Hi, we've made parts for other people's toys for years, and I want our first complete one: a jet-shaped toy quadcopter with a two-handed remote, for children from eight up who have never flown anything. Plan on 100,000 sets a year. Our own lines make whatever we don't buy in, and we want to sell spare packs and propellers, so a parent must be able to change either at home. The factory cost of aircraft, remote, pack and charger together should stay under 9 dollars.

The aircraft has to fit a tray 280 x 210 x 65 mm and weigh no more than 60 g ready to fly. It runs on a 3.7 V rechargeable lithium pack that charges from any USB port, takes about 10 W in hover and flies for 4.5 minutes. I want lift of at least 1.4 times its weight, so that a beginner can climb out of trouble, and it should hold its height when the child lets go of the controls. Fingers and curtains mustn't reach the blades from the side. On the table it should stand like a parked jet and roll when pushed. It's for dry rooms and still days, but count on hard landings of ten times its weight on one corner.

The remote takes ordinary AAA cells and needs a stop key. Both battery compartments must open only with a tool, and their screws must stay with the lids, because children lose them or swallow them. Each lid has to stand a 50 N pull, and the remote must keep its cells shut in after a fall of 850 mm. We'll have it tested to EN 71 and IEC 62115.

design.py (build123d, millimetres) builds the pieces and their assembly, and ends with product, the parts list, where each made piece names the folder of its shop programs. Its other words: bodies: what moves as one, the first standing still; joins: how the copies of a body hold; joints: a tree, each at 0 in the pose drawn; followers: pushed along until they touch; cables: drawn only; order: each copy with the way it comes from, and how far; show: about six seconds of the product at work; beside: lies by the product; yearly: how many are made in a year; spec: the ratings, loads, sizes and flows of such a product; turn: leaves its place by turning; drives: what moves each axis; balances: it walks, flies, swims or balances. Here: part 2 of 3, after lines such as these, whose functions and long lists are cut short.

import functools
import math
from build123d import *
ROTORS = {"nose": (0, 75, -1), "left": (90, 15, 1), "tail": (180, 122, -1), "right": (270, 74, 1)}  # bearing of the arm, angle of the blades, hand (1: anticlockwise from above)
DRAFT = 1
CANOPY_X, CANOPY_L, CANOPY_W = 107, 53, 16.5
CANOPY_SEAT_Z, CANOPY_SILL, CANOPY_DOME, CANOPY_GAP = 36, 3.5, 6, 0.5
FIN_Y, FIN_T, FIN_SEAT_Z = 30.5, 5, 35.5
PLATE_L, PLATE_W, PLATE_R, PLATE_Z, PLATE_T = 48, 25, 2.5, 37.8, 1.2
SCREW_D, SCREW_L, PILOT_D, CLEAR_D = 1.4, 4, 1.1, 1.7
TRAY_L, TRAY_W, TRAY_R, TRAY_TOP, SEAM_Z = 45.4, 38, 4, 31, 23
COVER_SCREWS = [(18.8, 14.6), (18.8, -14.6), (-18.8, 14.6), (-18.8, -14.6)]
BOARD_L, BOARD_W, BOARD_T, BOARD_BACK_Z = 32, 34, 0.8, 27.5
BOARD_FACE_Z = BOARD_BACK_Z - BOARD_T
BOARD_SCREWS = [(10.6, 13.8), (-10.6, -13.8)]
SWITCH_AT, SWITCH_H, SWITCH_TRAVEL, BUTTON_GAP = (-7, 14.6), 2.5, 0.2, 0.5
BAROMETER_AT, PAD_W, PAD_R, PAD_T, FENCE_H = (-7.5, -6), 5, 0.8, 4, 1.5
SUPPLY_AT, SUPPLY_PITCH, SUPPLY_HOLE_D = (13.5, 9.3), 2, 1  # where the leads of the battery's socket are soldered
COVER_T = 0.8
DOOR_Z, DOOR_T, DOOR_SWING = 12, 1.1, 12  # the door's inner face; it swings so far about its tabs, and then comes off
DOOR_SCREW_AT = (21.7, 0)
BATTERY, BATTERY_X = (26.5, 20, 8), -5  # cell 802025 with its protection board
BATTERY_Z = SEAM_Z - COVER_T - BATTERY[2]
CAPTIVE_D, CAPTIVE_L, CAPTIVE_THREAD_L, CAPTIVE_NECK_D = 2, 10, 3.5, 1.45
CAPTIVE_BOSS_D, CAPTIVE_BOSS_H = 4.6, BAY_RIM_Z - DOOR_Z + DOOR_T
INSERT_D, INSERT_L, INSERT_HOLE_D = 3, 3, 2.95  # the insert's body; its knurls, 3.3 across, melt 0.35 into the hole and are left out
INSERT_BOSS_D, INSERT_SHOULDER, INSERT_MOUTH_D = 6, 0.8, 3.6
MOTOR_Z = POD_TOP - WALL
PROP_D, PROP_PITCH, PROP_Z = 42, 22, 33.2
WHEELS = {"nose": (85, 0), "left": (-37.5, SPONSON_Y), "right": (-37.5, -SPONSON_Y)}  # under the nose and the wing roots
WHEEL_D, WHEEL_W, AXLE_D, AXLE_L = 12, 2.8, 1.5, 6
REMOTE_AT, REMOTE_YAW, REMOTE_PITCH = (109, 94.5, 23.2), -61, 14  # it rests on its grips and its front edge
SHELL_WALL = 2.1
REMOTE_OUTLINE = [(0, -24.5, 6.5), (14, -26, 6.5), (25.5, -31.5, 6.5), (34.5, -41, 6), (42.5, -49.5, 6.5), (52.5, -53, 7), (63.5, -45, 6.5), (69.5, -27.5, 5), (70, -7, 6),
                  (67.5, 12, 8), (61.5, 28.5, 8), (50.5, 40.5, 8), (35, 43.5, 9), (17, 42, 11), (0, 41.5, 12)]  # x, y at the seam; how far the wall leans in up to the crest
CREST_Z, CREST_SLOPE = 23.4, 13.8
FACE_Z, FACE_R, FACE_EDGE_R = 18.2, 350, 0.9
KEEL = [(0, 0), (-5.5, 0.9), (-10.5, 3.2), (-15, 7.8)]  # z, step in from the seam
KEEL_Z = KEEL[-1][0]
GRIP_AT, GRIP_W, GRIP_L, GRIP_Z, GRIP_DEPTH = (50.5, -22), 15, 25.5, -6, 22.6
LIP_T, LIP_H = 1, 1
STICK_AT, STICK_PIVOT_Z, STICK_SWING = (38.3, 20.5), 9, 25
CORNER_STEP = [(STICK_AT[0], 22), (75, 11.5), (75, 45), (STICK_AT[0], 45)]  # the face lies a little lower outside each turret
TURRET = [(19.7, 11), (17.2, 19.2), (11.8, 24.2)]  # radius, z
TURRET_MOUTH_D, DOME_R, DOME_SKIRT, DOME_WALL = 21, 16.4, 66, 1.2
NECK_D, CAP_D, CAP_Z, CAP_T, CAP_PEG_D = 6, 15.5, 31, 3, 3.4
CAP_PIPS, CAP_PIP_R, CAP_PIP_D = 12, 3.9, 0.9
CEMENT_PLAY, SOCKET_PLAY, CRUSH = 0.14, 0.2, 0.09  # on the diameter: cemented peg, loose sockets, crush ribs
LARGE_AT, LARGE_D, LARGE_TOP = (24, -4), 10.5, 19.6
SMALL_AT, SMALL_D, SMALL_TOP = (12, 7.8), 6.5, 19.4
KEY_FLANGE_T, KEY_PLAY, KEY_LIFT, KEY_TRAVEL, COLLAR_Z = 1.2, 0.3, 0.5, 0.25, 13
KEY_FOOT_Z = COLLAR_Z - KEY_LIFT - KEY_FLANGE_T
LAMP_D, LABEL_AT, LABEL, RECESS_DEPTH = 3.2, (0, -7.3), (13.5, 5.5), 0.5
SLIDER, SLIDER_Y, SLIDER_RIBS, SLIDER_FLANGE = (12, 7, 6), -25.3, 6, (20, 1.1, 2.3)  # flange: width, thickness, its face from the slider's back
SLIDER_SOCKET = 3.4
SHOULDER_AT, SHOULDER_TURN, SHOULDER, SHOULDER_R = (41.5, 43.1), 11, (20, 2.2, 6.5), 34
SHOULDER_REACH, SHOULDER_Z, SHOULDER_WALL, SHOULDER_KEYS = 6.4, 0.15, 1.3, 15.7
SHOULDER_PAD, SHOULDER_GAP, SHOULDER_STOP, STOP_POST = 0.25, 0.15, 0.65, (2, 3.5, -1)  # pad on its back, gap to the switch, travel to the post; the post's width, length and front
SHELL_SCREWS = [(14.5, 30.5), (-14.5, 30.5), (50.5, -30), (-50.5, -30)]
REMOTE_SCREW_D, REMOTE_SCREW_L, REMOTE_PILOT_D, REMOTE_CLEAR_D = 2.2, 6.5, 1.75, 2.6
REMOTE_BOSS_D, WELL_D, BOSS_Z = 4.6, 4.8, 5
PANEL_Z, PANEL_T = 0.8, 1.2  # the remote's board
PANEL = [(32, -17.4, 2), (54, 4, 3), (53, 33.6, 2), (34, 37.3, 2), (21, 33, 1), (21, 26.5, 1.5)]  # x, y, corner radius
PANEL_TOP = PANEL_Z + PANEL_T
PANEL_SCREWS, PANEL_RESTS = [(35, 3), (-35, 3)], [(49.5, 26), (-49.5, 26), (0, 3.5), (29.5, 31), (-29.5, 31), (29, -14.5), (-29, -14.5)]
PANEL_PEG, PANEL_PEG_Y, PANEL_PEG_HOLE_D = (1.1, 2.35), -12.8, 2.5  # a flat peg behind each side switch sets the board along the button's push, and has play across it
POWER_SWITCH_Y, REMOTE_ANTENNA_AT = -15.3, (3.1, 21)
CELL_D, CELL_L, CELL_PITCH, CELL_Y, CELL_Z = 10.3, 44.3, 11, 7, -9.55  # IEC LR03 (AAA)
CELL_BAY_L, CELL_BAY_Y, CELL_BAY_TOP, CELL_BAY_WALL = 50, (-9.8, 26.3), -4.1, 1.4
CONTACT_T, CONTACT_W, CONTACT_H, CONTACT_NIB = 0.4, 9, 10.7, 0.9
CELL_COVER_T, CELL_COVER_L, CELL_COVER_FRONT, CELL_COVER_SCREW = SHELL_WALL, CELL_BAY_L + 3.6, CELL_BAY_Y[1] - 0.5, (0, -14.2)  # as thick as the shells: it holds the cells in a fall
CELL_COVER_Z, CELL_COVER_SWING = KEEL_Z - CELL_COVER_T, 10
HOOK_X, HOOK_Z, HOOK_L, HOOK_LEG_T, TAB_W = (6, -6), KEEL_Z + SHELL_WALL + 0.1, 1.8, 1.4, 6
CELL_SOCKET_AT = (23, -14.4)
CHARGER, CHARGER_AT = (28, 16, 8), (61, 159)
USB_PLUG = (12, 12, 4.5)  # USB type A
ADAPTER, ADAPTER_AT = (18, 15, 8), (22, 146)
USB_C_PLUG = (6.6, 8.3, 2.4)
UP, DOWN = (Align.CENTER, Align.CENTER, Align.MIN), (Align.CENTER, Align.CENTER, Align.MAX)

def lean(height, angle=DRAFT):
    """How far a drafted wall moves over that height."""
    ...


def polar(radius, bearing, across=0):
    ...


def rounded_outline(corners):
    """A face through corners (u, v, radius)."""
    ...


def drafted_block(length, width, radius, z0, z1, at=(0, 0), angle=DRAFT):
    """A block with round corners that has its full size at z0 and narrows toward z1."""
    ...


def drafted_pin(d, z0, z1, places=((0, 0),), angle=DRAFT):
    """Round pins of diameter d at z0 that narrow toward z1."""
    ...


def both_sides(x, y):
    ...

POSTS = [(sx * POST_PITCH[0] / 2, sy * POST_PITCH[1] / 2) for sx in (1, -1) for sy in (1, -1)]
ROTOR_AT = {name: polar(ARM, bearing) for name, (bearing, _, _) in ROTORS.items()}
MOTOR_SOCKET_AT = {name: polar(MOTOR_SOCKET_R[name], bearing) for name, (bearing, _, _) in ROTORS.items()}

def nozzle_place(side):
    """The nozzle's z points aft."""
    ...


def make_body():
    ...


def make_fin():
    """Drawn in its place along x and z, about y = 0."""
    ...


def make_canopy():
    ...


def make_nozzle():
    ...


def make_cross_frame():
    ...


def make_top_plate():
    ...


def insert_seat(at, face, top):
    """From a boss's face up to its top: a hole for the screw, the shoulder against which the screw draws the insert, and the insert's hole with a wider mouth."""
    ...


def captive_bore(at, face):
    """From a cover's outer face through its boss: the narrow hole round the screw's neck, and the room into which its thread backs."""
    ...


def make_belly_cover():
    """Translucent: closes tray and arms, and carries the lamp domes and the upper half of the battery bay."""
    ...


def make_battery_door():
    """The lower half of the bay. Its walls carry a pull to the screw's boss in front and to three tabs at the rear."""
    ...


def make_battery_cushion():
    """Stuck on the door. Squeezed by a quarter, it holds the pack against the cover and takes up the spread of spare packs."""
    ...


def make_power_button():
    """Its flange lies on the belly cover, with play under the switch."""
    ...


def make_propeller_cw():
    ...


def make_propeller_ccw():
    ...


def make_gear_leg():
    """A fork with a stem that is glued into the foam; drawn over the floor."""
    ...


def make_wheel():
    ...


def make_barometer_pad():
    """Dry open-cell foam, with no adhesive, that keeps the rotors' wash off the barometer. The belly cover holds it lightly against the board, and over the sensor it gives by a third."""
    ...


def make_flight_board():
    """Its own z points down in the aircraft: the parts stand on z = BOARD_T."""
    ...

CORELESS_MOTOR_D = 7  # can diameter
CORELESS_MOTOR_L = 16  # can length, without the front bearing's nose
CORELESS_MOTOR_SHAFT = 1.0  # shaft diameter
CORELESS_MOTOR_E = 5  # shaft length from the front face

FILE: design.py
CORELESS_MOTOR_NOSE = 2.5  # diameter of the front bearing's nose
SOCKET, SOCKET_PITCH, SOCKET_PIN_D = (6.4, 3.4, 6.5), 2, 0.9  # BT2.0: two 1 mm class pins at 2 mm pitch, keyed by two cut corners
PLUG_OUT, PLUG_IN, BATTERY_WIRE = 6, 3.8, 1.1
LEAD_SOCKET, LEAD_PITCH, LEAD_Z = (4.3, 4.2, 1.4), 1.2, 0.8  # JST ACH, two ways: along the leads, across, height; the leads' height over the board
LEAD_WIRE = 0.6  # the leads of motors and cells over their sleeve: AWG 28, as the JST ACH's crimps take it
LEAD_PLUG_END, LEAD_PLUG_GRIP = 2.4, 0.04  # its end, from the socket's middle; how much wider it is than its pocket


def make_coreless_motor_can():
    with BuildPart() as can:
        with Locations((0, 0, -CORELESS_MOTOR_L / 2)):
            Cylinder(CORELESS_MOTOR_D / 2, CORELESS_MOTOR_L)
        fillet(can.edges().group_by(Axis.Z)[-1], 0.4)  # drawn can: rounded at the front, rolled over the plastic cap at the rear
        with Locations((0, 0, 0.2)):
            Cylinder(CORELESS_MOTOR_NOSE / 2, 0.6)
        with Locations((0, 0, -CORELESS_MOTOR_L)):
            Cylinder(CORELESS_MOTOR_D / 2 - 0.5, 0.8, mode=Mode.SUBTRACT)  # the rear cap lies 0.4 inside the rim
        with PolarLocations(CORELESS_MOTOR_D * 0.3, 3, 90):
            Hole(0.35, 0.6)  # vent dimples
        with Locations((0, 0, 0.5)):
            Hole(CORELESS_MOTOR_SHAFT / 2 + 0.03, CORELESS_MOTOR_L - 1.5)
    return can.part


def make_coreless_motor_shaft():
    with BuildPart() as shaft:
        with Locations((0, 0, CORELESS_MOTOR_E)):
            Cylinder(CORELESS_MOTOR_SHAFT / 2, CORELESS_MOTOR_E + CORELESS_MOTOR_L - 3, align=(Align.CENTER, Align.CENTER, Align.MAX))
        chamfer(shaft.edges().group_by(Axis.Z)[-1], 0.1)
    return shaft.part


def keyed_outline(inset):
    x, y = SOCKET[0] / 2 - inset, SOCKET[1] / 2 - inset
    return [(-x, -y), (x, -y), (x, y - 0.8), (x - 0.8, y), (0.8 - x, y), (-x, y - 0.8)]


def make_battery_socket():
    """On two leads from the flight board; z = 0 is its mouth."""
    with BuildPart() as socket:
        with BuildSketch():
            Polygon(*keyed_outline(0), align=None)
        extrude(amount=SOCKET[2])
        with BuildSketch():
            Polygon(*keyed_outline(0.5), align=None)
        extrude(amount=PLUG_IN, mode=Mode.SUBTRACT)
        with Locations((0, 0, 1)):
            with GridLocations(SOCKET_PITCH, 0, 2, 1):
                Cylinder(SOCKET_PIN_D / 2, PLUG_IN, align=UP)
    return socket.part


def make_battery_plug():
    """z = 0 is the socket's mouth. Its grip is grooved."""
    with BuildPart() as plug:
        with BuildSketch():
            Polygon(*keyed_outline(0), align=None)
        extrude(amount=-PLUG_OUT)
        with BuildSketch():
            Polygon(*keyed_outline(0.5), align=None)
        extrude(amount=PLUG_IN)
        with GridLocations(SOCKET_PITCH, 0, 2, 1):
            Cylinder(SOCKET_PIN_D / 2, PLUG_IN, align=UP, mode=Mode.SUBTRACT)
        with BuildSketch(Plane.XZ):
            with Locations((0, -PLUG_OUT / 2)):
                with GridLocations(SOCKET[0], 1.4, 2, 3):
                    Rectangle(0.6, 0.7)
        extrude(amount=SOCKET[1], both=True, mode=Mode.SUBTRACT)
    return plug.part


def lead_plug_form(grip=0.0):
    """The plug's pocket, or with its grip the plug. The leads leave along x, and its shoulders key it and take a pull on them."""
    with BuildPart() as form:
        with BuildSketch(Plane.XY.offset(0.3)):
            Rectangle(LEAD_SOCKET[0] - 1.2 + grip, LEAD_SOCKET[1] - 1 + grip)
            Rectangle(LEAD_PLUG_END, 2 * LEAD_PITCH, align=(Align.MIN, Align.CENTER))
        extrude(amount=LEAD_SOCKET[2] - 0.3)
    return form.part


def make_lead_plug():
    """Pressed into its socket from above."""
    return lead_plug_form(LEAD_PLUG_GRIP)


def make_lead_socket():
    """Surface mount; it stands on the board at z = 0."""
    with BuildPart() as socket:
        Box(*LEAD_SOCKET, align=UP)
        add(lead_plug_form(), mode=Mode.SUBTRACT)
    return socket.part


def make_charger():
    """A USB stick with a BT2.0 socket in its other end."""
    with BuildPart() as charger:
        Box(*CHARGER, align=UP)
        fillet(charger.edges(), 1.5)
        with Locations((CHARGER[0] / 2, 0, CHARGER[2] / 2)):
            Box(*USB_PLUG, align=(Align.MIN, Align.CENTER, Align.CENTER))
            with Locations((USB_PLUG[0], 0, 0)):
                Box(USB_PLUG[0] - 3, USB_PLUG[1] - 0.6, USB_PLUG[2] / 2 - 0.3, align=(Align.MAX, Align.CENTER, Align.MIN), mode=Mode.SUBTRACT)
        end = Plane.YZ.offset(-CHARGER[0] / 2)
        with BuildSketch(end):
            with Locations((0, CHARGER[2] / 2)):
                Polygon(*keyed_outline(0.5), align=None)
                with GridLocations(SOCKET_PITCH, 0, 2, 1):
                    Circle(SOCKET_PIN_D / 2, mode=Mode.SUBTRACT)
        extrude(amount=PLUG_IN, mode=Mode.SUBTRACT)
    return charger.part


def make_usb_adapter():
    """A type A socket for the charger, with a type C plug in its other end."""
    with BuildPart() as adapter:
        Box(*ADAPTER, align=UP)
        fillet(adapter.edges(), 1)
        with Locations((ADAPTER[0] / 2, 0, ADAPTER[2] / 2)):
            Box(*USB_C_PLUG, align=(Align.MIN, Align.CENTER, Align.CENTER))
        with Locations((-ADAPTER[0] / 2, 0, ADAPTER[2] / 2)):
            Box(*(side + 0.3 for side in USB_PLUG), align=(Align.MIN, Align.CENTER, Align.CENTER), mode=Mode.SUBTRACT)
        with Locations((ADAPTER[0] / 2 - 5, 0, ADAPTER[2] / 2 + 0.1)):  # the socket's tongue
            Box(USB_PLUG[0] - 3, USB_PLUG[1] - 1, USB_PLUG[2] / 2 - 0.6, align=(Align.MAX, Align.CENTER, Align.MIN))
    return adapter.part


def make_battery():
    with BuildPart() as cell:
        Box(*BATTERY, align=UP)
        fillet(cell.edges(), 0.5)
    return cell.part


def tapping_screw(d, length):
    """Pan head with a cross recess; the head bears on z = 0."""
    head, high = 1.9 * d, 0.83 * d
    with BuildPart() as screw:
        Cylinder(head / 2, high, align=UP)
        fillet(screw.edges().group_by(Axis.Z)[-1], 0.35 * d)
        Cylinder(d / 2, length - 0.8 * d, align=DOWN)
        with Locations((0, 0, 0.8 * d - length)):
            Cone(0.1 * d, d / 2, 0.8 * d, align=DOWN)
        with Locations((0, 0, high)):
            Box(d, 0.22 * d, 0.45 * d, align=DOWN, mode=Mode.SUBTRACT)
            Box(0.22 * d, d, 0.45 * d, align=DOWN, mode=Mode.SUBTRACT)
    return screw.part


def make_screw():
    return tapping_screw(SCREW_D, SCREW_L)


def make_captive_screw():
    """Head of ISO 7045 M2, which bears on z = 0; between head and thread the shank is necked."""
    d, high = CAPTIVE_D, 1.6
    with BuildPart() as screw:
        Cylinder(d, high, align=UP)
        fillet(screw.edges().group_by(Axis.Z)[-1], 0.8)
        Cylinder(CAPTIVE_NECK_D / 2, CAPTIVE_L, align=DOWN)
        with Locations((0, 0, -CAPTIVE_L)):
            Cylinder(d / 2, CAPTIVE_THREAD_L, align=UP)
        chamfer(screw.edges().group_by(Axis.Z)[0], 0.24)
        with Locations((0, 0, high)):
            Box(d, 0.22 * d, 0.45 * d, align=DOWN, mode=Mode.SUBTRACT)
            Box(0.22 * d, d, 0.45 * d, align=DOWN, mode=Mode.SUBTRACT)
    return screw.part


def make_insert():
    with BuildPart() as insert:
        Cylinder(INSERT_D / 2, INSERT_L, align=DOWN)
        Hole(CAPTIVE_D / 2)
    return insert.part


def make_axle():
    with BuildPart() as pin:
        Cylinder(AXLE_D / 2, AXLE_L, align=UP)
        chamfer(pin.edges().filter_by(GeomType.CIRCLE), 0.15)
    return pin.part


# ---------------------------------------------------------------- remote
def mirrored(x, y):
    return [(x, y), (-x, y)]


def remote_ring(inset, share=0.0, plane=Plane.XY):
    """The remote's outline on a plane, stepped in by inset and by that share of the wall's lean."""
    rows = REMOTE_OUTLINE + [(-x, y, flare) for x, y, flare in REMOTE_OUTLINE[-2:0:-1]]
    points = []
    for before, (x, y, flare), after in zip(rows[-1:] + rows[:-1], rows, rows[1:] + rows[:1]):
        inward = Vector(before[1] - after[1], after[0] - before[0]).normalized()
        point = Vector(x, y) + inward * (inset + share * flare)
        points.append(Axis(point, (0, 0, 1)).intersect(plane))
    start = len(REMOTE_OUTLINE) - 1
    return Wire([Edge.make_spline(points[start:] + points[:start], periodic=True, parameters=list(range(len(points) + 1)))])


def widest_point():
    seam = remote_ring(0)
    return max((seam @ (k / 400) for k in range(400)), key=lambda point: point.X)


def face_ball(depth=0.0):
    """The crowned face is part of a large sphere."""
    return Solid.make_sphere(FACE_R - depth).rotate(Axis.X, 90).rotate(Axis.Y, 90).moved(Location((0, 0, FACE_Z - FACE_R)))


def upper_form(wall=0.0):
    """The upper shell's outside, or with a wall the room in it."""
    levels = [Plane((0, 0, CREST_Z * f), z_dir=(0, -lean(f, CREST_SLOPE), 1)) for f in (0, 0.5, 1)]
    rings = [remote_ring(wall * grow, share, level) for grow, share, level in zip((1, 1.1, 1.35), (0, 0.3, 1), levels)]
    with BuildPart() as form:
        add(Solid.make_loft(rings))
        add(face_ball(wall), mode=Mode.INTERSECT)
        if not wall:
            fillet(form.faces().filter_by(GeomType.SPHERE).edges(), FACE_EDGE_R)
    return form.part


def turret(wall=0.0):
    (r0, z0), (r1, z1), (r2, z2) = TURRET
    side = [(r0 - wall, z0 - wall), (r1 - 0.9 * wall, z1 - 0.45 * wall), (r2 - 0.6 * wall, z2 - 0.85 * wall)]
    with BuildPart() as part:
        with BuildSketch(Plane.XZ):
            with BuildLine():
                ThreePointArc(*side)
                Polyline(side[2], (0, side[2][1]), (0, side[0][1]), side[0])
            make_face()
        revolve(axis=Axis.Z)
    return part.part


def rim_band(outer, inner, z0, z1):
    """A band along the seam between two steps in."""
    return Solid.extrude(Face(remote_ring(outer, plane=Plane.XY.offset(z0)), [remote_ring(inner, plane=Plane.XY.offset(z0))]), (0, 0, z1 - z0))


def shoulder_place(side):
    """y points out through the wall."""
    return Location((side * SHOULDER_AT[0], SHOULDER_AT[1], 0), (0, 0, -side * SHOULDER_TURN))


PANEL_PEGS = [tuple((shoulder_place(side) * Pos(0, PANEL_PEG_Y)).position)[:2] for side in (1, -1)]


def wall_notches(z0, grow=0.0):
    """Openings for the slider and the shoulder buttons, which are open toward the seam."""
    slider = drafted_block(SLIDER[0] + SLIDE_SWITCH_TRAVEL + 2 + grow, 12, 0.3, z0, PANEL_TOP + SLIDE_SWITCH_MID + SLIDER[2] / 2 + 0.3, (0, SLIDER_Y + 3), 3)
    shoulder = drafted_block(SHOULDER[0] + 1.1 + grow, 12, 0.3, z0, SHOULDER[2] + SHOULDER_Z + KEY_PLAY, (0, -2), 3)
    return [slider, *(shoulder.moved(shoulder_place(side)) for side in (1, -1))]


KEYS = [(at, d) for spot, d in ((LARGE_AT, LARGE_D), (SMALL_AT, SMALL_D)) for at in mirrored(*spot)]


def make_remote_upper_shell():
    with BuildPart() as shell:
        add(upper_form())
        with BuildPart(mode=Mode.SUBTRACT):  # shallow recesses in the face
            with BuildSketch(Plane.XY.offset(BOSS_Z)):
                with Locations(LABEL_AT):
                    RectangleRounded(*LABEL, 0.6)
                for side in (1, -1):
                    with BuildSketch(mode=Mode.PRIVATE) as drop:
                        with Locations((side * LARGE_AT[0], LARGE_AT[1])):
                            Circle(LARGE_D / 2 + 2.6)
                    add(drop.sketch)
                    Polygon(*[(side * x, y) for x, y in [(LARGE_AT[0], LARGE_AT[1]), (29.6, -9.5), (34.5, -2.5), (43, 3), (STICK_AT[0], STICK_AT[1]), (21, 13), (19, 5.5), (16.6, -1.4)]][::side], align=None)
                    Polygon(*[(side * x, y) for x, y in CORNER_STEP][::side], align=None)
            extrude(amount=FACE_Z)
            add(face_ball(RECESS_DEPTH), mode=Mode.SUBTRACT)
        with Locations(*mirrored(*STICK_AT)):
            add(turret())
        with BuildPart(mode=Mode.SUBTRACT):  # the room inside, less collars and bosses
            add(upper_form(SHELL_WALL))
            with Locations(*mirrored(*STICK_AT)):
                add(turret(SHELL_WALL))
            add([drafted_pin(d + 2 * KEY_PLAY + 2.4, FACE_Z, COLLAR_Z, [at]) for at, d in KEYS], mode=Mode.SUBTRACT)
            add(drafted_pin(REMOTE_BOSS_D + 0.2, FACE_Z, BOSS_Z, SHELL_SCREWS, 0.6), mode=Mode.SUBTRACT)
            with Locations(shoulder_place(1), shoulder_place(-1)):  # ribs that guide the shoulder buttons from above
                with GridLocations(SHOULDER_KEYS, 0, 2, 1):
                    add(drafted_block(1.3, 6, 0.2, FACE_Z, SHOULDER[2], (0, 3.2 - SHOULDER_REACH), 0.6), mode=Mode.SUBTRACT)
        add(rim_band(SHELL_WALL - LIP_T - 0.08, SHELL_WALL + 1, 0, LIP_H + 0.15), mode=Mode.SUBTRACT)
        add(wall_notches(-1), mode=Mode.SUBTRACT)
        add([drafted_pin(d + 2 * KEY_PLAY + 0.2, FACE_Z + 1, COLLAR_Z - 1, [at], 0.8) for at, d in KEYS], mode=Mode.SUBTRACT)
        add(drafted_pin(TURRET_MOUTH_D, TURRET[2][1] + 0.1, FACE_Z, mirrored(*STICK_AT)), mode=Mode.SUBTRACT)
        add(drafted_pin(LAMP_D, FACE_Z + 0.1, COLLAR_Z), mode=Mode.SUBTRACT)
        for x, y in SHELL_SCREWS:  # pilot holes, cored up to the wall
            floor = FACE_Z - (x * x + y * y) / (2 * FACE_R) - SHELL_WALL
            add(drafted_pin(REMOTE_PILOT_D, BOSS_Z, floor, [(x, y)], 0.5), mode=Mode.SUBTRACT)
    return shell.part


def lower_form(wall=0.0):
    """The lower shell's outside with its grips, or with a wall the room in it."""
    lifts, grows = (0, 0, 0.35, 1), (1, 1, 0.9, 0.5)
    with BuildPart() as grip:
        with BuildSketch(Plane.XZ):
            with BuildLine():
                EllipticalCenterArc((0, 0), GRIP_W - wall, GRIP_DEPTH - wall, start_angle=270, arc_size=90)
                Polyline((GRIP_W - wall, 0), (0, 0), (0, wall - GRIP_DEPTH))
            make_face()
        revolve(axis=Axis.Z)
        scale(by=(1, (GRIP_L - wall) / (GRIP_W - wall), 1), about=(0, 0, 0))
    with BuildPart() as form:
        add(Solid.make_loft([remote_ring(step + wall * grow, plane=Plane.XY.offset(z + wall * lift)) for (z, step), lift, grow in zip(KEEL, lifts, grows)]))
        with Locations(*[(x, y, GRIP_Z) for x, y in mirrored(*GRIP_AT)]):
            add(grip.part)
    return form.part


def cell_bay(wall=0.0):
    return drafted_block(CELL_BAY_L + 0.24 + 2 * wall, CELL_BAY_Y[1] - CELL_BAY_Y[0] + 2 * wall, 0.5 + wall, KEEL_Z - 0.5, CELL_BAY_TOP + wall, (0, sum(CELL_BAY_Y) / 2), 0.6)


CELL_ROWS = [CELL_Y + k * CELL_PITCH for k in (-1, 0, 1)]


def hook_windows():
    """Openings in the bay's front wall for the cover's hooks."""
    floor, lid = KEEL_Z + SHELL_WALL, CELL_BAY_TOP + CELL_BAY_WALL
    return [drafted_block(TAB_W + 0.6, 3.4, 0.2, floor, lid + 1, (x, CELL_BAY_Y[1] + 0.5), -3) for x in HOOK_X]


def cover_well(wall=0.0):
    """The room for the cell cover's boss."""
    return drafted_pin(CAPTIVE_BOSS_D + 1 + 2 * wall, KEEL_Z - 0.5, CELL_COVER_Z + CAPTIVE_BOSS_H + wall, [CELL_COVER_SCREW])


def panel_peg():
    """In the frame of shoulder_place, from the seam up: the seat under the board, the peg, and its tapered tip."""
    (width, length), at, neck = PANEL_PEG, (0, PANEL_PEG_Y), lean(PANEL_T, 0.5)
    with BuildPart() as peg:
        add(drafted_block(width + 0.1, length + 2, 0.2, 0, PANEL_Z, at))
        add(drafted_block(width, length, 0.5, PANEL_Z, PANEL_TOP, at, 0.5))
        add(drafted_block(width - 2 * neck, length - 2 * neck, 0.5 - neck, PANEL_TOP, PANEL_TOP + 0.8, at, 20))
    return peg.part


def make_remote_lower_shell():
    """With the cell bay, the screw wells and the posts for the board."""
    deep, well_top = GRIP_Z - GRIP_DEPTH - 1, CELL_COVER_Z + CAPTIVE_BOSS_H
    boss_top = well_top + INSERT_SHOULDER + INSERT_L + 0.6
    post_y = STOP_POST[2] - STOP_POST[1] / 2
    with BuildPart() as shell:
        add(lower_form())
        with BuildPart(mode=Mode.SUBTRACT):  # the room inside, less all that stands in it
            add(lower_form(SHELL_WALL))
            add(cell_bay(CELL_BAY_WALL), mode=Mode.SUBTRACT)
            add(drafted_pin(WELL_D + 2.6 + 2 * lean(BOSS_Z - deep, 0.6), deep, BOSS_Z, SHELL_SCREWS, 0.6), mode=Mode.SUBTRACT)
            for x, y in SHELL_SCREWS[:2]:  # webs from the front wells to the bay
                add(drafted_block(WELL_D + 2, 4, 0.2, KEEL_Z, CELL_BAY_TOP + CELL_BAY_WALL, (x, y - 2), 0.6), mode=Mode.SUBTRACT)
            add(drafted_pin(REMOTE_BOSS_D + 0.6, deep, PANEL_Z, PANEL_SCREWS, 0.6), mode=Mode.SUBTRACT)
            add(drafted_pin(3, deep, PANEL_Z, PANEL_RESTS, 0.6), mode=Mode.SUBTRACT)
            add([cover_well(CELL_BAY_WALL), drafted_pin(INSERT_BOSS_D + 0.6, well_top, boss_top, [CELL_COVER_SCREW])], mode=Mode.SUBTRACT)
        add(drafted_pin(WELL_D + 2.6 + 2 * lean(BOSS_Z, 0.6), 0, BOSS_Z, SHELL_SCREWS, 0.6))
        add(drafted_pin(REMOTE_BOSS_D + 0.6 - 2 * lean(-deep, 0.6), 0, PANEL_Z, PANEL_SCREWS, 0.6))
        add(drafted_pin(3 - 2 * lean(-deep, 0.6), 0, PANEL_Z, PANEL_RESTS, 0.6))
        with Locations(shoulder_place(1), shoulder_place(-1)):  # two keys guide each shoulder button and keep it in; the post between them takes a hard press
            with GridLocations(SHOULDER_KEYS, 0, 2, 1):
                add(drafted_block(1.3, 3.8, 0.2, 0, 4, (0, SHOULDER_WALL + 1.95 - SHOULDER_REACH)))
            add(drafted_block(*STOP_POST[:2], 0.5, 0, 4, (0, post_y)))
            add(panel_peg())
        with BuildPart():  # the lip, left out at the notches
            add(rim_band(SHELL_WALL - LIP_T, SHELL_WALL - 0.03, 0, LIP_H))
            add(wall_notches(-1, 5), mode=Mode.SUBTRACT)

        add(cell_bay(), mode=Mode.SUBTRACT)
        add(drafted_pin(WELL_D + 2 * lean(BOSS_Z - deep, 0.6), deep, BOSS_Z - 1.6, SHELL_SCREWS, 0.6), mode=Mode.SUBTRACT)
        add(drafted_pin(REMOTE_CLEAR_D, 0, BOSS_Z, SHELL_SCREWS, 0), mode=Mode.SUBTRACT)
        add(drafted_pin(REMOTE_PILOT_D, PANEL_Z, PANEL_Z - REMOTE_SCREW_L, PANEL_SCREWS, 0.5), mode=Mode.SUBTRACT)
        add(drafted_pin(2.6, KEEL_Z - 1, PANEL_Z - REMOTE_SCREW_L - 1.5, PANEL_SCREWS, 0.6), mode=Mode.SUBTRACT)  # cored from below
        add([cover_well(), insert_seat(CELL_COVER_SCREW, well_top, boss_top)], mode=Mode.SUBTRACT)

        with BuildSketch(Plane.XY.offset(CELL_BAY_TOP)):  # ribs between the cells, and before the last
            with Locations(*[(0, y + CELL_PITCH / 2) for y in CELL_ROWS]):
                Rectangle(30, 1.5)
        extrude(amount=-3.2, taper=DRAFT)
        with BuildSketch(Plane.XY.offset(CELL_BAY_TOP)):  # T-shaped keepers, behind which the contacts are pressed in
            for end, rows in ((1, (-1.5, -0.5, 1.5)), (-1, (-1.5, 0.5, 1.5))):
                with Locations(*[(end * (CELL_BAY_L / 2 - CONTACT_T - 0.55), CELL_Y + k * CELL_PITCH) for k in rows]):
                    Rectangle(1.1, CELL_PITCH - CONTACT_W + 1.4)
                    with Locations((end * 0.8, 0)):
                        Rectangle(1.2, CELL_PITCH - CONTACT_W + 0.04)
        extrude(amount=-6)
        with BuildSketch(Plane.XY.offset(CELL_BAY_TOP)):  # slots for the two solder tags
            with Locations((CELL_BAY_L / 2 - 0.5, CELL_ROWS[0]), (0.5 - CELL_BAY_L / 2, CELL_ROWS[2])):
                Rectangle(1, 3)
        extrude(amount=CELL_BAY_WALL, mode=Mode.SUBTRACT)
        add(hook_windows(), mode=Mode.SUBTRACT)

        with BuildPart():
            for side in (1, -1):  # ribs on which the shoulder buttons slide
                with Locations(shoulder_place(side)):
                    with GridLocations(SHOULDER_KEYS, 0, 2, 1):
                        add(drafted_block(1.6, 8, 0.2, KEEL_Z, 1, (0, -4), 0.6))
                    add(drafted_block(STOP_POST[0] + 0.35, 6, 0.2, KEEL_Z, 1, (0, -3), 0.6))
                    add(drafted_block(1.6, 10, 0.2, KEEL_Z, 1, (0, PANEL_PEG_Y + 2.5), 0.6))  # runs on under the board to its peg
            add(lower_form(SHELL_WALL / 2), mode=Mode.INTERSECT)
    return shell.part


def make_cell_cover():
    """Hooks in at the front, swings shut and is held by its captive screw; its thumb tab shows under the slider."""
    half, rear = CELL_COVER_L / 2, CELL_BAY_Y[0] - 1.8
    side = [(10, SLIDER_Y + 0.3, 2), (11, rear, 1), (half, rear, 2), (half, CELL_COVER_FRONT, 1)]
    with BuildPart() as cover:
        with BuildSketch(Plane.XY.offset(KEEL_Z)):
            add(rounded_outline(side + [(-x, y, r) for x, y, r in side[::-1]]))
        extrude(amount=-CELL_COVER_T)
        chamfer(cover.edges().group_by(Axis.Z)[0], 0.3)
        add(drafted_pin(CAPTIVE_BOSS_D + 0.1, KEEL_Z, CELL_COVER_Z + CAPTIVE_BOSS_H, [CELL_COVER_SCREW]))
        add(captive_bore(CELL_COVER_SCREW, CELL_COVER_Z), mode=Mode.SUBTRACT)
        with Locations(*[(x, CELL_COVER_FRONT, HOOK_Z) for x in HOOK_X]):
            Box(TAB_W, HOOK_LEG_T, HOOK_Z - KEEL_Z, align=(Align.CENTER, Align.MAX, Align.MAX))
            with Locations((0, -HOOK_LEG_T, 0)):
                Box(TAB_W, HOOK_LEG_T + HOOK_L, 1.1, align=(Align.CENTER, Align.MIN, Align.MIN))
    return cover.part

def make_stick_dome():
    """About the stick's pivot. Four crush ribs in its socket grip the module's lever, and the turret keeps it from coming off and ends its swing."""
    top, neck, inner = CAP_Z - STICK_PIVOT_Z, NECK_D / 2, DOME_R - DOME_WALL
    rim = math.radians(DOME_SKIRT)
    on = lambda radius, r: (r, math.sqrt(radius ** 2 - r ** 2))
    skirt = (DOME_R * math.sin(rim), DOME_R * math.cos(rim))
    under = (math.sqrt(inner ** 2 - skirt[1] ** 2), skirt[1])
    bore = (LEVER_D + SOCKET_PLAY) / 2
    socket = [(bore, LEVER_TOP), (bore, LEVER_GRIP_Z + 0.4), (bore + 0.3, LEVER_GRIP_Z), (neck - 0.25, LEVER_GRIP_Z)]
    with BuildPart() as dome:
        with BuildSketch(Plane.XZ):
            with BuildLine():
                RadiusArc(on(DOME_R, neck + 0.1), skirt, DOME_R)
                Line(skirt, under)
                RadiusArc(on(inner, neck - 0.15), under, inner)
                Polyline(on(DOME_R, neck + 0.1), (neck, top), (CAP_PEG_D / 2 + 0.3, top), (CAP_PEG_D / 2, top - 0.4), (CAP_PEG_D / 2, top - 5), (CAP_PEG_D / 2 - 0.1, LEVER_TOP + 1.2),
                         (0, LEVER_TOP + 1.2), (0, LEVER_TOP), *socket, on(inner, neck - 0.15))
            make_face()
        revolve(axis=Axis.Z)
        with BuildSketch(Plane.XY.offset(LEVER_TOP)):
            with PolarLocations(bore, 4):
                Rectangle(0.6, 0.6)
            Circle((LEVER_D - CRUSH) / 2, mode=Mode.SUBTRACT)
        extrude(amount=LEVER_GRIP_Z + 0.8 - LEVER_TOP)
    return dome.part


def make_stick_cap():
    """Solvent-cemented into the dome's neck, so that no small part comes off."""
    radius, peg = CAP_D / 2, (CAP_PEG_D - CEMENT_PLAY) / 2
    with BuildPart() as cap:
        with BuildSketch(Plane.XZ):
            add(rounded_outline([(0, -4, 0), (peg - 0.3, -4, 0), (peg, -3.6, 0), (peg, 0, 0), (NECK_D / 2 + 0.6, 0, 0), (radius, 1, 0.7), (radius - 0.1, CAP_T, 0.9),
                                 (radius - 2, CAP_T, 0), (radius - 2.5, CAP_T - 0.7, 0), (0.9, CAP_T - 1, 0), (0.6, CAP_T - 1.3, 0), (0, CAP_T - 1.3, 0)]))
        revolve(axis=Axis.Z)
        with Locations((0, 0, CAP_T - 1)):  # pips for the thumb
            with PolarLocations(CAP_PIP_R, CAP_PIPS):
                Cone(CAP_PIP_D / 2 + 0.1, CAP_PIP_D / 4, 0.55, align=UP)
    return cap.part


def key_cap(d, top):
    """A face button: it lies loose on its switch and is kept in by its flange."""
    seat = PANEL_TOP + TACT_SWITCH_H
    bore, flange = TACT_SWITCH_BUTTON / 2 + SOCKET_PLAY, KEY_FOOT_Z + KEY_FLANGE_T
    side = [(0, top - 1.6, 0), (bore - 0.95, top - 1.6, 0), (bore - 0.85, seat, 0), (bore, seat, 0), (bore, KEY_FOOT_Z + 0.3, 0), (bore + 0.3, KEY_FOOT_Z, 0)]
    if d > 8:  # cored between socket and skirt
        side += [(bore + 0.95, KEY_FOOT_Z, 0), (bore + 1.05, top - 1.8, 0), (d / 2 - 1.2, top - 1.8, 0), (d / 2 - 1.1, KEY_FOOT_Z, 0)]
    side += [(d / 2 + 1, KEY_FOOT_Z, 0), (d / 2 + 1, flange, 0), (d / 2, flange, 0), (d / 2 - 0.1, top - 0.3, 0.7), (0, top, 0)]
    with BuildPart() as cap:
        with BuildSketch(Plane.XZ):
            add(rounded_outline(side))
        revolve(axis=Axis.Z)
    return cap.part


def make_large_button():
    return key_cap(LARGE_D, LARGE_TOP)


def make_small_button():
    return key_cap(SMALL_D, SMALL_TOP)


def shoulder_form(inset=0.0):
    """In the frame of shoulder_place: the button's outside, or with an inset the room in it."""
    width, proud, high = SHOULDER
    radius, top = SHOULDER_R - inset, SHOULDER_Z + high - inset
    with BuildPart() as drum:
        with BuildSketch(Plane.XZ):
            add(rounded_outline([(0, SHOULDER_Z, 0), (radius, SHOULDER_Z, 0), (radius - lean(high - inset), top, 0 if inset else 1), (0, top, 0)]))
        revolve(axis=Axis.Z)
    with BuildPart() as form:
        with BuildSketch(Plane.XY.offset(SHOULDER_Z)):
            with Locations((0, inset - SHOULDER_REACH)):
                Rectangle(width - 2 * inset, 20, align=(Align.CENTER, Align.MIN))
        extrude(amount=high + 1, taper=DRAFT)
        with Locations((0, proud - SHOULDER_R)):
            add(drum.part, mode=Mode.INTERSECT)
    return form.part


def shoulder_rebate():
    """Lets the button's back pass over the board's edge."""
    return drafted_block(SHOULDER[0] + 4, 4, 0.5, SHOULDER_Z, PANEL_TOP + 0.3, (0, 0.4 - 2 - SHOULDER_REACH), 3)


def shoulder_slot():
    """Frees the button's back from its top, so that the back is a spring between its two ends."""
    return drafted_block(SHOULDER[0] - 2 * SHOULDER_WALL - 0.4, 1.1, 0.2, SHOULDER_Z, SHOULDER_Z + SHOULDER[2], (0, SHOULDER_WALL + 0.6 - SHOULDER_REACH), 0.5)


def make_shoulder_button():
    """Cored from below. A pad on its back works the side switch; 0.3 further on its rib meets the shell's post, and the back gives so far."""
    top, rib = SHOULDER_Z + SHOULDER[2], STOP_POST[2] + SHOULDER_STOP
    with BuildPart() as button:
        add(shoulder_form())
        add(shoulder_form(SHOULDER_WALL), mode=Mode.SUBTRACT)
        add(drafted_block(1.1, 2, 0.1, SHOULDER_Z, top - SHOULDER_WALL + 0.1, (0, rib + 1), -DRAFT))
        add(drafted_block(4, 1, 0.1, PANEL_TOP + 0.3, top - 1, (0, 0.5 - SHOULDER_REACH - SHOULDER_PAD), 0.5))
        add([shoulder_rebate(), shoulder_slot()], mode=Mode.SUBTRACT)
    return button.part


def make_slider():
    """Its own z points at the pilot, from its back. Crush ribs in its socket grip the switch's lever, and the flange lies behind the shell's wall."""
    (width, length, high), (flange_w, flange_t, flange_z) = SLIDER, SLIDER_FLANGE
    with BuildPart() as slider:
        add(drafted_block(flange_w, high + 0.8, 0.5, flange_z - flange_t, flange_z))
        add([drafted_block(width, high, 0.6, flange_z, length), drafted_block(width, high, 0.6, flange_z - flange_t, 0)])
        with BuildSketch(Plane.XY.offset(length)):
            with GridLocations(1.9, 0, SLIDER_RIBS, 1):
                Rectangle(1.2, high - 0.8)
        extrude(amount=0.7, taper=15)
        with BuildSketch():
            with GridLocations(7, 0, 2, 1):
                RectangleRounded(2.6, high - 2.4, 0.7)
        extrude(amount=length - 1.2, taper=DRAFT, mode=Mode.SUBTRACT)
        Box(SLIDE_SWITCH_LEVER_X + SOCKET_PLAY, SLIDE_SWITCH_LEVER_Y + SOCKET_PLAY, SLIDER_SOCKET, align=UP, mode=Mode.SUBTRACT)
        with BuildSketch(Plane.XY.offset(SLIDER_SOCKET)):
            Rectangle(SLIDE_SWITCH_LEVER_X + 1, 0.6)
            Rectangle(0.6, SLIDE_SWITCH_LEVER_Y + 1)
            Rectangle(SLIDE_SWITCH_LEVER_X - CRUSH, SLIDE_SWITCH_LEVER_Y - CRUSH, mode=Mode.SUBTRACT)
        extrude(amount=0.6 - SLIDER_SOCKET)
    return slider.part


def panel_holes():
    """x, y and drill size of the leaded parts' holes in the remote's board."""
    holes = [(at[0] + sx * TACT_SWITCH_PX / 2, at[1] + sy * TACT_SWITCH_PY / 2, 1.1) for at, _ in KEYS for sx in (1, -1) for sy in (1, -1)]
    holes += [(x, POWER_SWITCH_Y + y, 0.9) for x, y in SLIDE_SWITCH_PINS] + [(x, POWER_SWITCH_Y, 1.5) for x in SLIDE_SWITCH_PEGS]
    holes += [(x, 0, 0.9) for x in (1.27, -1.27)]
    for side in (1, -1):
        holes += [(*tuple((shoulder_place(side) * Pos(0, SIDE_SWITCH_Y + y)).position)[:2], SIDE_PEG_D + 0.1) for y in SIDE_PEGS]
        for x, y in MODULE_PINS:
            dx, dy = polar(x, MODULE_TURN[side], y)
            holes.append((side * STICK_AT[0] + dx, STICK_AT[1] + dy, 1))
    return holes


def panel_outline():
    return rounded_outline(PANEL + [(-x, y, r) for x, y, r in PANEL[::-1]])


def make_remote_board():
    with BuildPart() as board:
        with BuildSketch():
            add(panel_outline())
            with Locations(*PANEL_SCREWS):
                Circle(REMOTE_CLEAR_D / 2, mode=Mode.SUBTRACT)
            with Locations(*PANEL_PEGS):
                Circle(PANEL_PEG_HOLE_D / 2, mode=Mode.SUBTRACT)
            for x, y, d in panel_holes():
                with Locations((x, y)):
                    Circle(d / 2, mode=Mode.SUBTRACT)
        extrude(amount=PANEL_T)
    return board.part


# ---------------------------------------------------------------- bought parts of the remote
MODULE_W, MODULE_H, POT_W, POT_T = 15, 10.2, 9.5, 3
MODULE_TURN = {1: 180, -1: 270}  # the potentiometers face the middle and the pilot
MODULE_PINS = [(9.2, y) for y in (-2.5, 0, 2.5)] + [(x, 9.2) for x in (-2.5, 0, 2.5)] + [(sx * 6, sy * 6) for sx in (1, -1) for sy in (1, -1)]
LEVER_D, LEVER_PIN_D, LEVER_GRIP_Z, LEVER_TOP, TRUNNION_D = 3, 1.5, 6.5, 12, 2.4
SIDE_SWITCH, SIDE_SWITCH_NOSE, SIDE_PLUNGER = (3.5, 2.9, 1.35), 0.65, (1.7, 1.4, 0.9)
SIDE_PEGS, SIDE_PEG_D = (0.9, -0.9), 0.6  # two pegs in the board take the push off the solder
SIDE_SWITCH_Y = -SHOULDER_REACH - SHOULDER_PAD - SHOULDER_GAP - SIDE_SWITCH_NOSE - SIDE_SWITCH[1] / 2
LAMP_LIFT = 9.5


def make_stick_module():
    """Steel frame with two potentiometers; it stands on the board at z = 0. Its springs and second cradle are left out."""
    with BuildPart() as module:
        Box(MODULE_W, MODULE_W, MODULE_H, align=UP)
        fillet(module.edges().filter_by(Axis.Z), 1)
        with Locations((0, 0, 2)):
            Box(MODULE_W - 3, MODULE_W - 3, MODULE_H, align=UP, mode=Mode.SUBTRACT)
        for turn in ((0, 90, 0), (90, 0, 0)):
            with Locations(Location((0, 0, STICK_PIVOT_Z - PANEL_TOP), turn)):
                Cylinder(TRUNNION_D / 2 + 0.05, MODULE_W, mode=Mode.SUBTRACT)
        with PolarLocations((MODULE_W + POT_T) / 2, 2, 0, 180):
            Box(POT_T, POT_W, MODULE_H, align=UP)
        with Locations(*MODULE_PINS):
            Cylinder(0.4, 3, align=DOWN)
    return module.part


def make_stick_gimbal():
    """The module's cradle; it rocks about x, and the lever in it about y."""
    with BuildPart() as gimbal:
        Cylinder(TRUNNION_D / 2, MODULE_W - 0.2, rotation=(0, 90, 0))
        Box(MODULE_W - 3.2, 2 * LEVER_D, LEVER_D)
        Box(2 * LEVER_D, LEVER_D + 0.1, LEVER_D, mode=Mode.SUBTRACT)
        Cylinder(LEVER_PIN_D / 2 + 0.05, 2 * LEVER_D, rotation=(90, 0, 0), mode=Mode.SUBTRACT)
    return gimbal.part


def make_stick_lever():
    with BuildPart() as lever:
        with Locations((0, 0, LEVER_TOP)):
            Cylinder(LEVER_D / 2, LEVER_TOP + LEVER_D / 2, align=DOWN)
        chamfer(lever.edges().group_by(Axis.Z)[-1], 0.3)
        Cylinder(LEVER_PIN_D / 2, 2 * LEVER_D, rotation=(90, 0, 0))
    return lever.part


def make_side_switch():
    with BuildPart() as switch:
        Box(*SIDE_SWITCH, align=UP)
        with Locations(*[(0, y) for y in SIDE_PEGS]):
            Cylinder(SIDE_PEG_D / 2, 0.5, align=DOWN)
        with Locations((0, SIDE_SWITCH[1] / 2, SIDE_SWITCH[2] / 2)):
            Box(SIDE_PLUNGER[0] + 0.1, 2, SIDE_PLUNGER[2] + 0.1, mode=Mode.SUBTRACT)
    return switch.part


def make_side_plunger():
    with BuildPart() as plunger:
        with Locations((0, SIDE_SWITCH[1] / 2 + SIDE_SWITCH_NOSE, SIDE_SWITCH[2] / 2)):
            Box(*SIDE_PLUNGER, align=(Align.CENTER, Align.MAX, Align.CENTER))
    return plunger.part


def make_power_led():
    """A 3 mm LED on a spacer."""
    with BuildPart() as lamp:
        Cylinder(2, LAMP_LIFT + 1, align=UP)
        Cylinder(1.5, LAMP_LIFT + 5.2, align=UP)
        fillet(lamp.edges().group_by(Axis.Z)[-1], 1.4)
        with GridLocations(2.54, 0, 2, 1):
            Box(0.5, 0.5, 3, align=DOWN)
    return lamp.part


def make_cell():
    with BuildPart() as cell:
        Cylinder(CELL_D / 2, CELL_L - 1.2, align=UP)
        chamfer(cell.edges().filter_by(GeomType.CIRCLE), 0.5, 0.4)
        Cylinder(1.85, CELL_L, align=UP)
    return cell.part


def contact(poles, tag=False):
    """A plated plate with a conical spring for each "-" and a nib for each "+". It leans on x = 0 and faces +x; z = 0 is the cells' axis."""
    reach = CELL_BAY_L - CELL_L - 2 * CONTACT_T - CONTACT_NIB + 0.3  # the wire spring, 7 long when free, is drawn as a cone 0.3 into its cell
    with BuildPart() as part:
        with Locations((0, 0, CONTACT_H / 2)):
            Box(CONTACT_T, CONTACT_W + (len(poles) - 1) * CELL_PITCH, CONTACT_H, align=(Align.MIN, Align.CENTER, Align.MAX))
            if tag:
                Box(CONTACT_T, 2.4, CELL_BAY_WALL + 1.8, align=(Align.MIN, Align.CENTER, Align.MIN))
        for k, pole in enumerate(poles):
            with Locations(Location((CONTACT_T, (k - (len(poles) - 1) / 2) * CELL_PITCH, 0), (0, 90, 0))):
                if pole == "+":
                    Cone(2.2, 1.5, CONTACT_NIB, align=UP)
                else:
                    Cone(3.2, 2, reach, align=UP)
                    Cone(2.7, 1.5, reach, align=UP, mode=Mode.SUBTRACT)
    return part.part


def make_bridge_contact():
    return contact("-+")


def make_plus_contact():
    return contact("+", tag=True)


def make_minus_contact():
    return contact("-", tag=True)


def make_remote_screw():
    return tapping_screw(REMOTE_SCREW_D, REMOTE_SCREW_L)


TACT_SWITCH_W = 6  # body, both ways
TACT_SWITCH_H = 11  # height of the button's top over the board
TACT_SWITCH_HB = 3.5  # height of the body over the board
TACT_SWITCH_BUTTON = 3.5  # button diameter
TACT_SWITCH_RIM = 11  # height of the button's round part; below H if a square head for a cap stands on it
TACT_SWITCH_SQ = 0.0  # side of the square head, 0 if none
TACT_SWITCH_PX = 6.5  # terminals apart along x, middle of hole or pad
TACT_SWITCH_PY = 4.5  # terminals apart along y
TACT_SWITCH_LEG = 0.7  # terminal width
TACT_SWITCH_PIN = 3.5  # terminal length below the board's top, 0 for surface mount
TACT_SWITCH_SPAN = 7  # width over the terminals


def make_tact_switch_body():
    side, pin = TACT_SWITCH_W / 2, TACT_SWITCH_PX / 2
    leg = [(side - 0.3, 1), (side - 0.3, 1.3), (side + 0.7, 1.3), (side + 0.7, 0.3), (TACT_SWITCH_SPAN / 2, 0.3), (TACT_SWITCH_SPAN / 2, 0), (side + 0.4, 0), (side + 0.4, 1)]
    if TACT_SWITCH_PIN:  # kinked, so that it holds in the board until it is soldered
        leg = [(side - 0.3, 1), (side - 0.3, 1.3), (pin + 0.15, 1.3), (pin + 0.15, 0), (TACT_SWITCH_SPAN / 2, -1), (pin + 0.15, -2), (pin + 0.1, -TACT_SWITCH_PIN),
               (pin - 0.1, -TACT_SWITCH_PIN), (pin - 0.15, -2), (TACT_SWITCH_SPAN / 2 - 0.3, -1), (pin - 0.15, 0), (pin - 0.15, 1)]
    with BuildPart() as body:
        with Locations((0, 0, (TACT_SWITCH_HB - 0.4) / 2)):
            Box(TACT_SWITCH_W, TACT_SWITCH_W, TACT_SWITCH_HB - 0.4)
        with Locations((0, 0, TACT_SWITCH_HB - 0.2)):
            Box(TACT_SWITCH_W - 0.3, TACT_SWITCH_W - 0.3, 0.4)  # the steel cover
        with Locations(*[(s * 0.38 * TACT_SWITCH_W, t * 0.38 * TACT_SWITCH_W, TACT_SWITCH_HB + 0.1) for s in (-1, 1) for t in (-1, 1)]):
            Cylinder(0.07 * TACT_SWITCH_W, 0.2)  # the pegs that rivet it on
        with Locations((0, 0, TACT_SWITCH_HB)):
            Cylinder(TACT_SWITCH_BUTTON / 2 + 0.1, 2.6, mode=Mode.SUBTRACT)
        for y in (-TACT_SWITCH_PY / 2, TACT_SWITCH_PY / 2):
            with BuildSketch(Plane.XZ.offset(y)):
                with BuildLine():
                    Polyline(*leg, close=True)
                make_face()
                mirror(about=Plane.YZ)
            extrude(amount=TACT_SWITCH_LEG / 2, both=True)
    return body.part


def make_tact_switch_button():
    with BuildPart() as button:
        with Locations((0, 0, TACT_SWITCH_HB - 0.8)):
            Cylinder(TACT_SWITCH_BUTTON / 2, TACT_SWITCH_RIM - TACT_SWITCH_HB + 0.8, align=(Align.CENTER, Align.CENTER, Align.MIN))
        chamfer(button.faces().sort_by(Axis.Z)[-1].edges(), 0.15)
        if TACT_SWITCH_SQ:
            with Locations((0, 0, (TACT_SWITCH_RIM + TACT_SWITCH_H) / 2)):
                Box(TACT_SWITCH_SQ, TACT_SWITCH_SQ, TACT_SWITCH_H - TACT_SWITCH_RIM)  # a cap presses onto it
    return button.part


SLIDE_SWITCH_L = 8.6  # body length along the travel
SLIDE_SWITCH_W = 4.4  # body width
SLIDE_SWITCH_H = 4.5  # body height, along the lever
SLIDE_SWITCH_TURN = 90  # 0: lever up from the board, 90: lever level with the board
SLIDE_SWITCH_MID = 2.2  # height of the body's middle above the board
SLIDE_SWITCH_LEVER = 4  # how far the lever stands out
SLIDE_SWITCH_LEVER_X = 2  # lever size along the travel
SLIDE_SWITCH_LEVER_Y = 1.5  # lever size across
SLIDE_SWITCH_TRAVEL = 2  # travel from one position to the next
SLIDE_SWITCH_WAYS = 2  # positions
SLIDE_SWITCH_PINS = [[-2, 0], [0, 0], [2, 0]]  # pins' places on the board, x and y
SLIDE_SWITCH_PEGS = [-4.1, 4.1]  # x of the frame's solder legs, if it has them
SLIDE_SWITCH_PIN = 0.6  # pin width


def make_slide_switch_body():
    run = SLIDE_SWITCH_TRAVEL * (SLIDE_SWITCH_WAYS - 1)
    with BuildPart() as body:
        with Locations(Location((0, 0, SLIDE_SWITCH_MID), (SLIDE_SWITCH_TURN, 0, 0))):
            Box(SLIDE_SWITCH_L - 0.4, SLIDE_SWITCH_W - 0.4, SLIDE_SWITCH_H)  # base
            with Locations((0, 0, 0.4)):
                Box(SLIDE_SWITCH_L, SLIDE_SWITCH_W, SLIDE_SWITCH_H - 0.8)  # steel frame folded round it
            with Locations((0, 0, SLIDE_SWITCH_H / 2)):
                Box(SLIDE_SWITCH_LEVER_X + run + 0.2, SLIDE_SWITCH_LEVER_Y + 0.2, 2, mode=Mode.SUBTRACT)
        with Locations(*[(x, y, -1.2) for x, y in SLIDE_SWITCH_PINS]):
            Box(SLIDE_SWITCH_PIN, 0.4, 4)
        for x in SLIDE_SWITCH_PEGS:
            with Locations((x, 0, -1)):
                Box(0.3, 1.1, 4)
    return body.part


def make_slide_switch_lever():
    with BuildPart() as lever:  # drawn at the -x end of its travel
        with Locations(Location((-SLIDE_SWITCH_TRAVEL * (SLIDE_SWITCH_WAYS - 1) / 2, 0, SLIDE_SWITCH_MID), (SLIDE_SWITCH_TURN, 0, 0))):
            with Locations((0, 0, SLIDE_SWITCH_H / 2 - 0.95)):
                Box(SLIDE_SWITCH_LEVER_X, SLIDE_SWITCH_LEVER_Y, SLIDE_SWITCH_LEVER + 0.95, align=(Align.CENTER, Align.CENTER, Align.MIN))
    return lever.part


def make_power_switch():
    """Surface-mount tactile switch of the flight board."""
    with BuildPart() as switch:
        Box(4.2, 3.2, SWITCH_H - 1, align=UP)
        with Locations((0, 0, 0.6)):
            Cylinder(1.15, SWITCH_H, align=UP, mode=Mode.SUBTRACT)
    return switch.part


def make_power_plunger():
    with BuildPart() as plunger:
        with Locations((0, 0, SWITCH_H)):
            Cylinder(1.1, SWITCH_H - 0.65 - SWITCH_TRAVEL, align=DOWN)
    return plunger.part


# ---------------------------------------------------------------- assembly
REMOTE = Pos(REMOTE_AT) * Rot(Z=REMOTE_YAW) * Rot(X=-REMOTE_PITCH)
FLIP = Rot(X=180)
CELL_END = CELL_BAY_L / 2 - CONTACT_T - CONTACT_NIB - CELL_L
SLIDER_BACK = SLIDER_Y + SLIDER[1]
PLUG_AT = (SUPPLY_AT[0], (SOCKET[2] - PLUG_OUT) / 2, DOOR_Z + SOCKET[1] / 2)  # plug and socket lie across the door, and come out of the bay on their leads


def on_remote(x, y, z):
    return list((REMOTE * Pos(x, y, z)).position)


def remote_way(x, y, z):
    return list(Vector(on_remote(x, y, z)) - Vector(REMOTE_AT))


if __name__ == "__main__":
    fin, nozzle, leg, wheel, axle = make_fin(), make_nozzle(), make_gear_leg(), make_wheel(), make_axle()
    can, shaft, cw, ccw = make_coreless_motor_can(), make_coreless_motor_shaft(), make_propeller_cw(), make_propeller_ccw()
    screw, remote_screw, captive, insert = make_screw(), make_remote_screw(), make_captive_screw(), make_insert()
    lead_socket, lead_plug = make_lead_socket(), make_lead_plug()
    module, gimbal, lever, dome, cap = make_stick_module(), make_stick_gimbal(), make_stick_lever(), make_stick_dome(), make_stick_cap()
    tact, plunger, large, small = make_tact_switch_body(), make_tact_switch_button(), make_large_button(), make_small_button()
    shoulder, side_switch, side_plunger, cell, bridge = make_shoulder_button(), make_side_switch(), make_side_plunger(), make_cell(), make_bridge_contact()
    screw_places = [*(Pos(*at, PLATE_Z) for at in POSTS), *(Pos(*at, BOARD_FACE_Z) * FLIP for at in BOARD_SCREWS),
                    *(Pos(*at, SEAM_Z - COVER_T) * FLIP for at in COVER_SCREWS)]
    remote_screw_places = [*(Pos(*at, BOSS_Z - 1.6) * FLIP for at in SHELL_SCREWS), *(Pos(*at, PANEL_TOP) for at in PANEL_SCREWS)]
    captive_places = [Pos(*DOOR_SCREW_AT, DOOR_Z - DOOR_T) * FLIP, REMOTE * Pos(*CELL_COVER_SCREW, CELL_COVER_Z) * FLIP]
    lead_places = [*(Pos(*MOTOR_SOCKET_AT[name], BOARD_FACE_Z) * Rot(Z=bearing) * FLIP for name, (bearing, _, _) in ROTORS.items()), REMOTE * Pos(*CELL_SOCKET_AT, PANEL_TOP) * Rot(Z=-90)]
    assembly = Compound(children=[
        Location() * make_body(),  # Body-1
        *[Pos(at) * fin for at in both_sides(0, FIN_Y)],  # Fin
        Pos(CANOPY_X, 0, CANOPY_SEAT_Z) * make_canopy(),  # Canopy-1
        *[nozzle_place(side) * nozzle for side in (1, -1)],  # Nozzle
        Location() * make_cross_frame(),  # Cross frame-1
        Location() * make_top_plate(),  # Top plate-1
        Location() * make_belly_cover(),  # Belly cover-1
        Location() * make_battery_door(),  # Battery door-1
        Pos(SWITCH_AT) * make_power_button(),  # Power button-1
        *[Pos(*ROTOR_AT[name], MOTOR_Z) * Rot(Z=bearing) * can for name, (bearing, _, hand) in ROTORS.items() if hand < 0],  # Motor can CW
        *[Pos(*ROTOR_AT[name], MOTOR_Z) * Rot(Z=bearing) * can for name, (bearing, _, hand) in ROTORS.items() if hand > 0],  # Motor can CCW
        *[Pos(*ROTOR_AT[name], MOTOR_Z) * shaft for name, (_, _, hand) in ROTORS.items() if hand < 0],  # Motor shaft CW
        *[Pos(*ROTOR_AT[name], MOTOR_Z) * shaft for name, (_, _, hand) in ROTORS.items() if hand > 0],  # Motor shaft CCW
        *[Pos(*ROTOR_AT[name], PROP_Z) * Rot(Z=angle) * cw for name, (_, angle, hand) in ROTORS.items() if hand < 0],  # Propeller CW
        *[Pos(*ROTOR_AT[name], PROP_Z) * Rot(Z=angle) * ccw for name, (_, angle, hand) in ROTORS.items() if hand > 0],  # Propeller CCW
        Pos(0, 0, BOARD_BACK_Z) * FLIP * make_flight_board(),  # Flight board-1
        Pos(*SWITCH_AT, BOARD_FACE_Z) * FLIP * make_power_switch(),  # Power switch-1
        Pos(*SWITCH_AT, BOARD_FACE_Z) * FLIP * make_power_plunger(),  # Power plunger-1
        Pos(*BAROMETER_AT, BOARD_FACE_Z - PAD_T) * make_barometer_pad(),  # Barometer pad-1
        *[place * lead_socket for place in lead_places],  # Lead socket
        *[place * lead_plug for place in lead_places],  # Lead plug
        Pos(PLUG_AT) * Rot(X=90) * make_battery_socket(),  # Battery socket-1
        Pos(PLUG_AT) * Rot(X=90) * make_battery_plug(),  # Battery plug-1
        Pos(BATTERY_X, 0, DOOR_Z) * make_battery_cushion(),  # Battery cushion-1
        Pos(BATTERY_X, 0, BATTERY_Z) * make_battery(),  # Battery-1
        *[place * screw for place in screw_places],  # Screw
        *[place * Pos(Z=-CAPTIVE_BOSS_H - INSERT_SHOULDER) * insert for place in captive_places],  # Insert
        *[place * captive for place in captive_places],  # Captive screw
        *[Pos(at) * leg for at in WHEELS.values()],  # Gear leg
        *[Pos(*at, WHEEL_D / 2) * Rot(X=90) * wheel for at in WHEELS.values()],  # Wheel
        *[Pos(x, y + AXLE_L / 2, WHEEL_D / 2) * Rot(X=90) * axle for x, y in WHEELS.values()],  # Axle

        REMOTE * make_remote_lower_shell(),  # Remote lower shell-1
        REMOTE * make_remote_upper_shell(),  # Remote upper shell-1
        REMOTE * make_cell_cover(),  # Cell cover-1
        REMOTE * Pos(Z=PANEL_Z) * make_remote_board(),  # Remote board-1
        *[REMOTE * Pos(side * STICK_AT[0], STICK_AT[1], PANEL_TOP) * Rot(Z=MODULE_TURN[side]) * module for side in (1, -1)],  # Stick module
        *[REMOTE * Pos(*at, STICK_PIVOT_Z) * gimbal for at in mirrored(*STICK_AT)],  # Stick gimbal
        *[REMOTE * Pos(*at, STICK_PIVOT_Z) * lever for at in mirrored(*STICK_AT)],  # Stick lever
        *[REMOTE * Pos(*at, STICK_PIVOT_Z) * dome for at in mirrored(*STICK_AT)],  # Stick dome
        *[REMOTE * Pos(*at, CAP_Z) * cap for at in mirrored(*STICK_AT)],  # Stick cap
        *[REMOTE * Pos(*at, PANEL_TOP) * tact for at, _ in KEYS],  # Tactile switch
        *[REMOTE * Pos(*at, PANEL_TOP) * plunger for at, _ in KEYS],  # Switch plunger
        *[REMOTE * Pos(at) * large for at in mirrored(*LARGE_AT)],  # Large button
        *[REMOTE * Pos(at) * small for at in mirrored(*SMALL_AT)],  # Small button
        *[REMOTE * shoulder_place(side) * shoulder for side in (1, -1)],  # Shoulder button
        *[REMOTE * shoulder_place(side) * Pos(0, SIDE_SWITCH_Y, PANEL_TOP) * side_switch for side in (1, -1)],  # Side switch
        *[REMOTE * shoulder_place(side) * Pos(0, SIDE_SWITCH_Y, PANEL_TOP) * side_plunger for side in (1, -1)],  # Side plunger
        REMOTE * Pos(0, POWER_SWITCH_Y, PANEL_TOP) * make_slide_switch_body(),  # Slide switch-1
        REMOTE * Pos(0, POWER_SWITCH_Y, PANEL_TOP) * make_slide_switch_lever(),  # Slide switch lever-1
        REMOTE * Pos(-SLIDE_SWITCH_TRAVEL / 2, SLIDER_BACK, PANEL_TOP + SLIDE_SWITCH_MID) * Rot(X=90) * make_slider(),  # Slider-1
        REMOTE * Pos(Z=PANEL_TOP) * make_power_led(),  # Power LED-1
        *[REMOTE * Pos(0, y, CELL_Z) * Rot(Y=90 * way) * Pos(Z=CELL_END) * cell for y, way in zip(CELL_ROWS, (1, -1, 1))],  # Cell
        *[REMOTE * Pos(0, CELL_Y - way * CELL_PITCH / 2, CELL_Z) * Rot(Y=90 - 90 * way) * Pos(X=-CELL_BAY_L / 2) * bridge for way in (1, -1)],  # Bridge contact
        REMOTE * Pos(CELL_BAY_L / 2, CELL_ROWS[0], CELL_Z) * Rot(Z=180) * make_plus_contact(),  # Plus contact-1
        REMOTE * Pos(-CELL_BAY_L / 2, CELL_ROWS[2], CELL_Z) * make_minus_contact(),  # Minus contact-1
        *[REMOTE * place * remote_screw for place in remote_screw_places],  # Remote screw
        Pos(CHARGER_AT) * Rot(Z=REMOTE_YAW + 90) * make_charger(),  # Charger-1
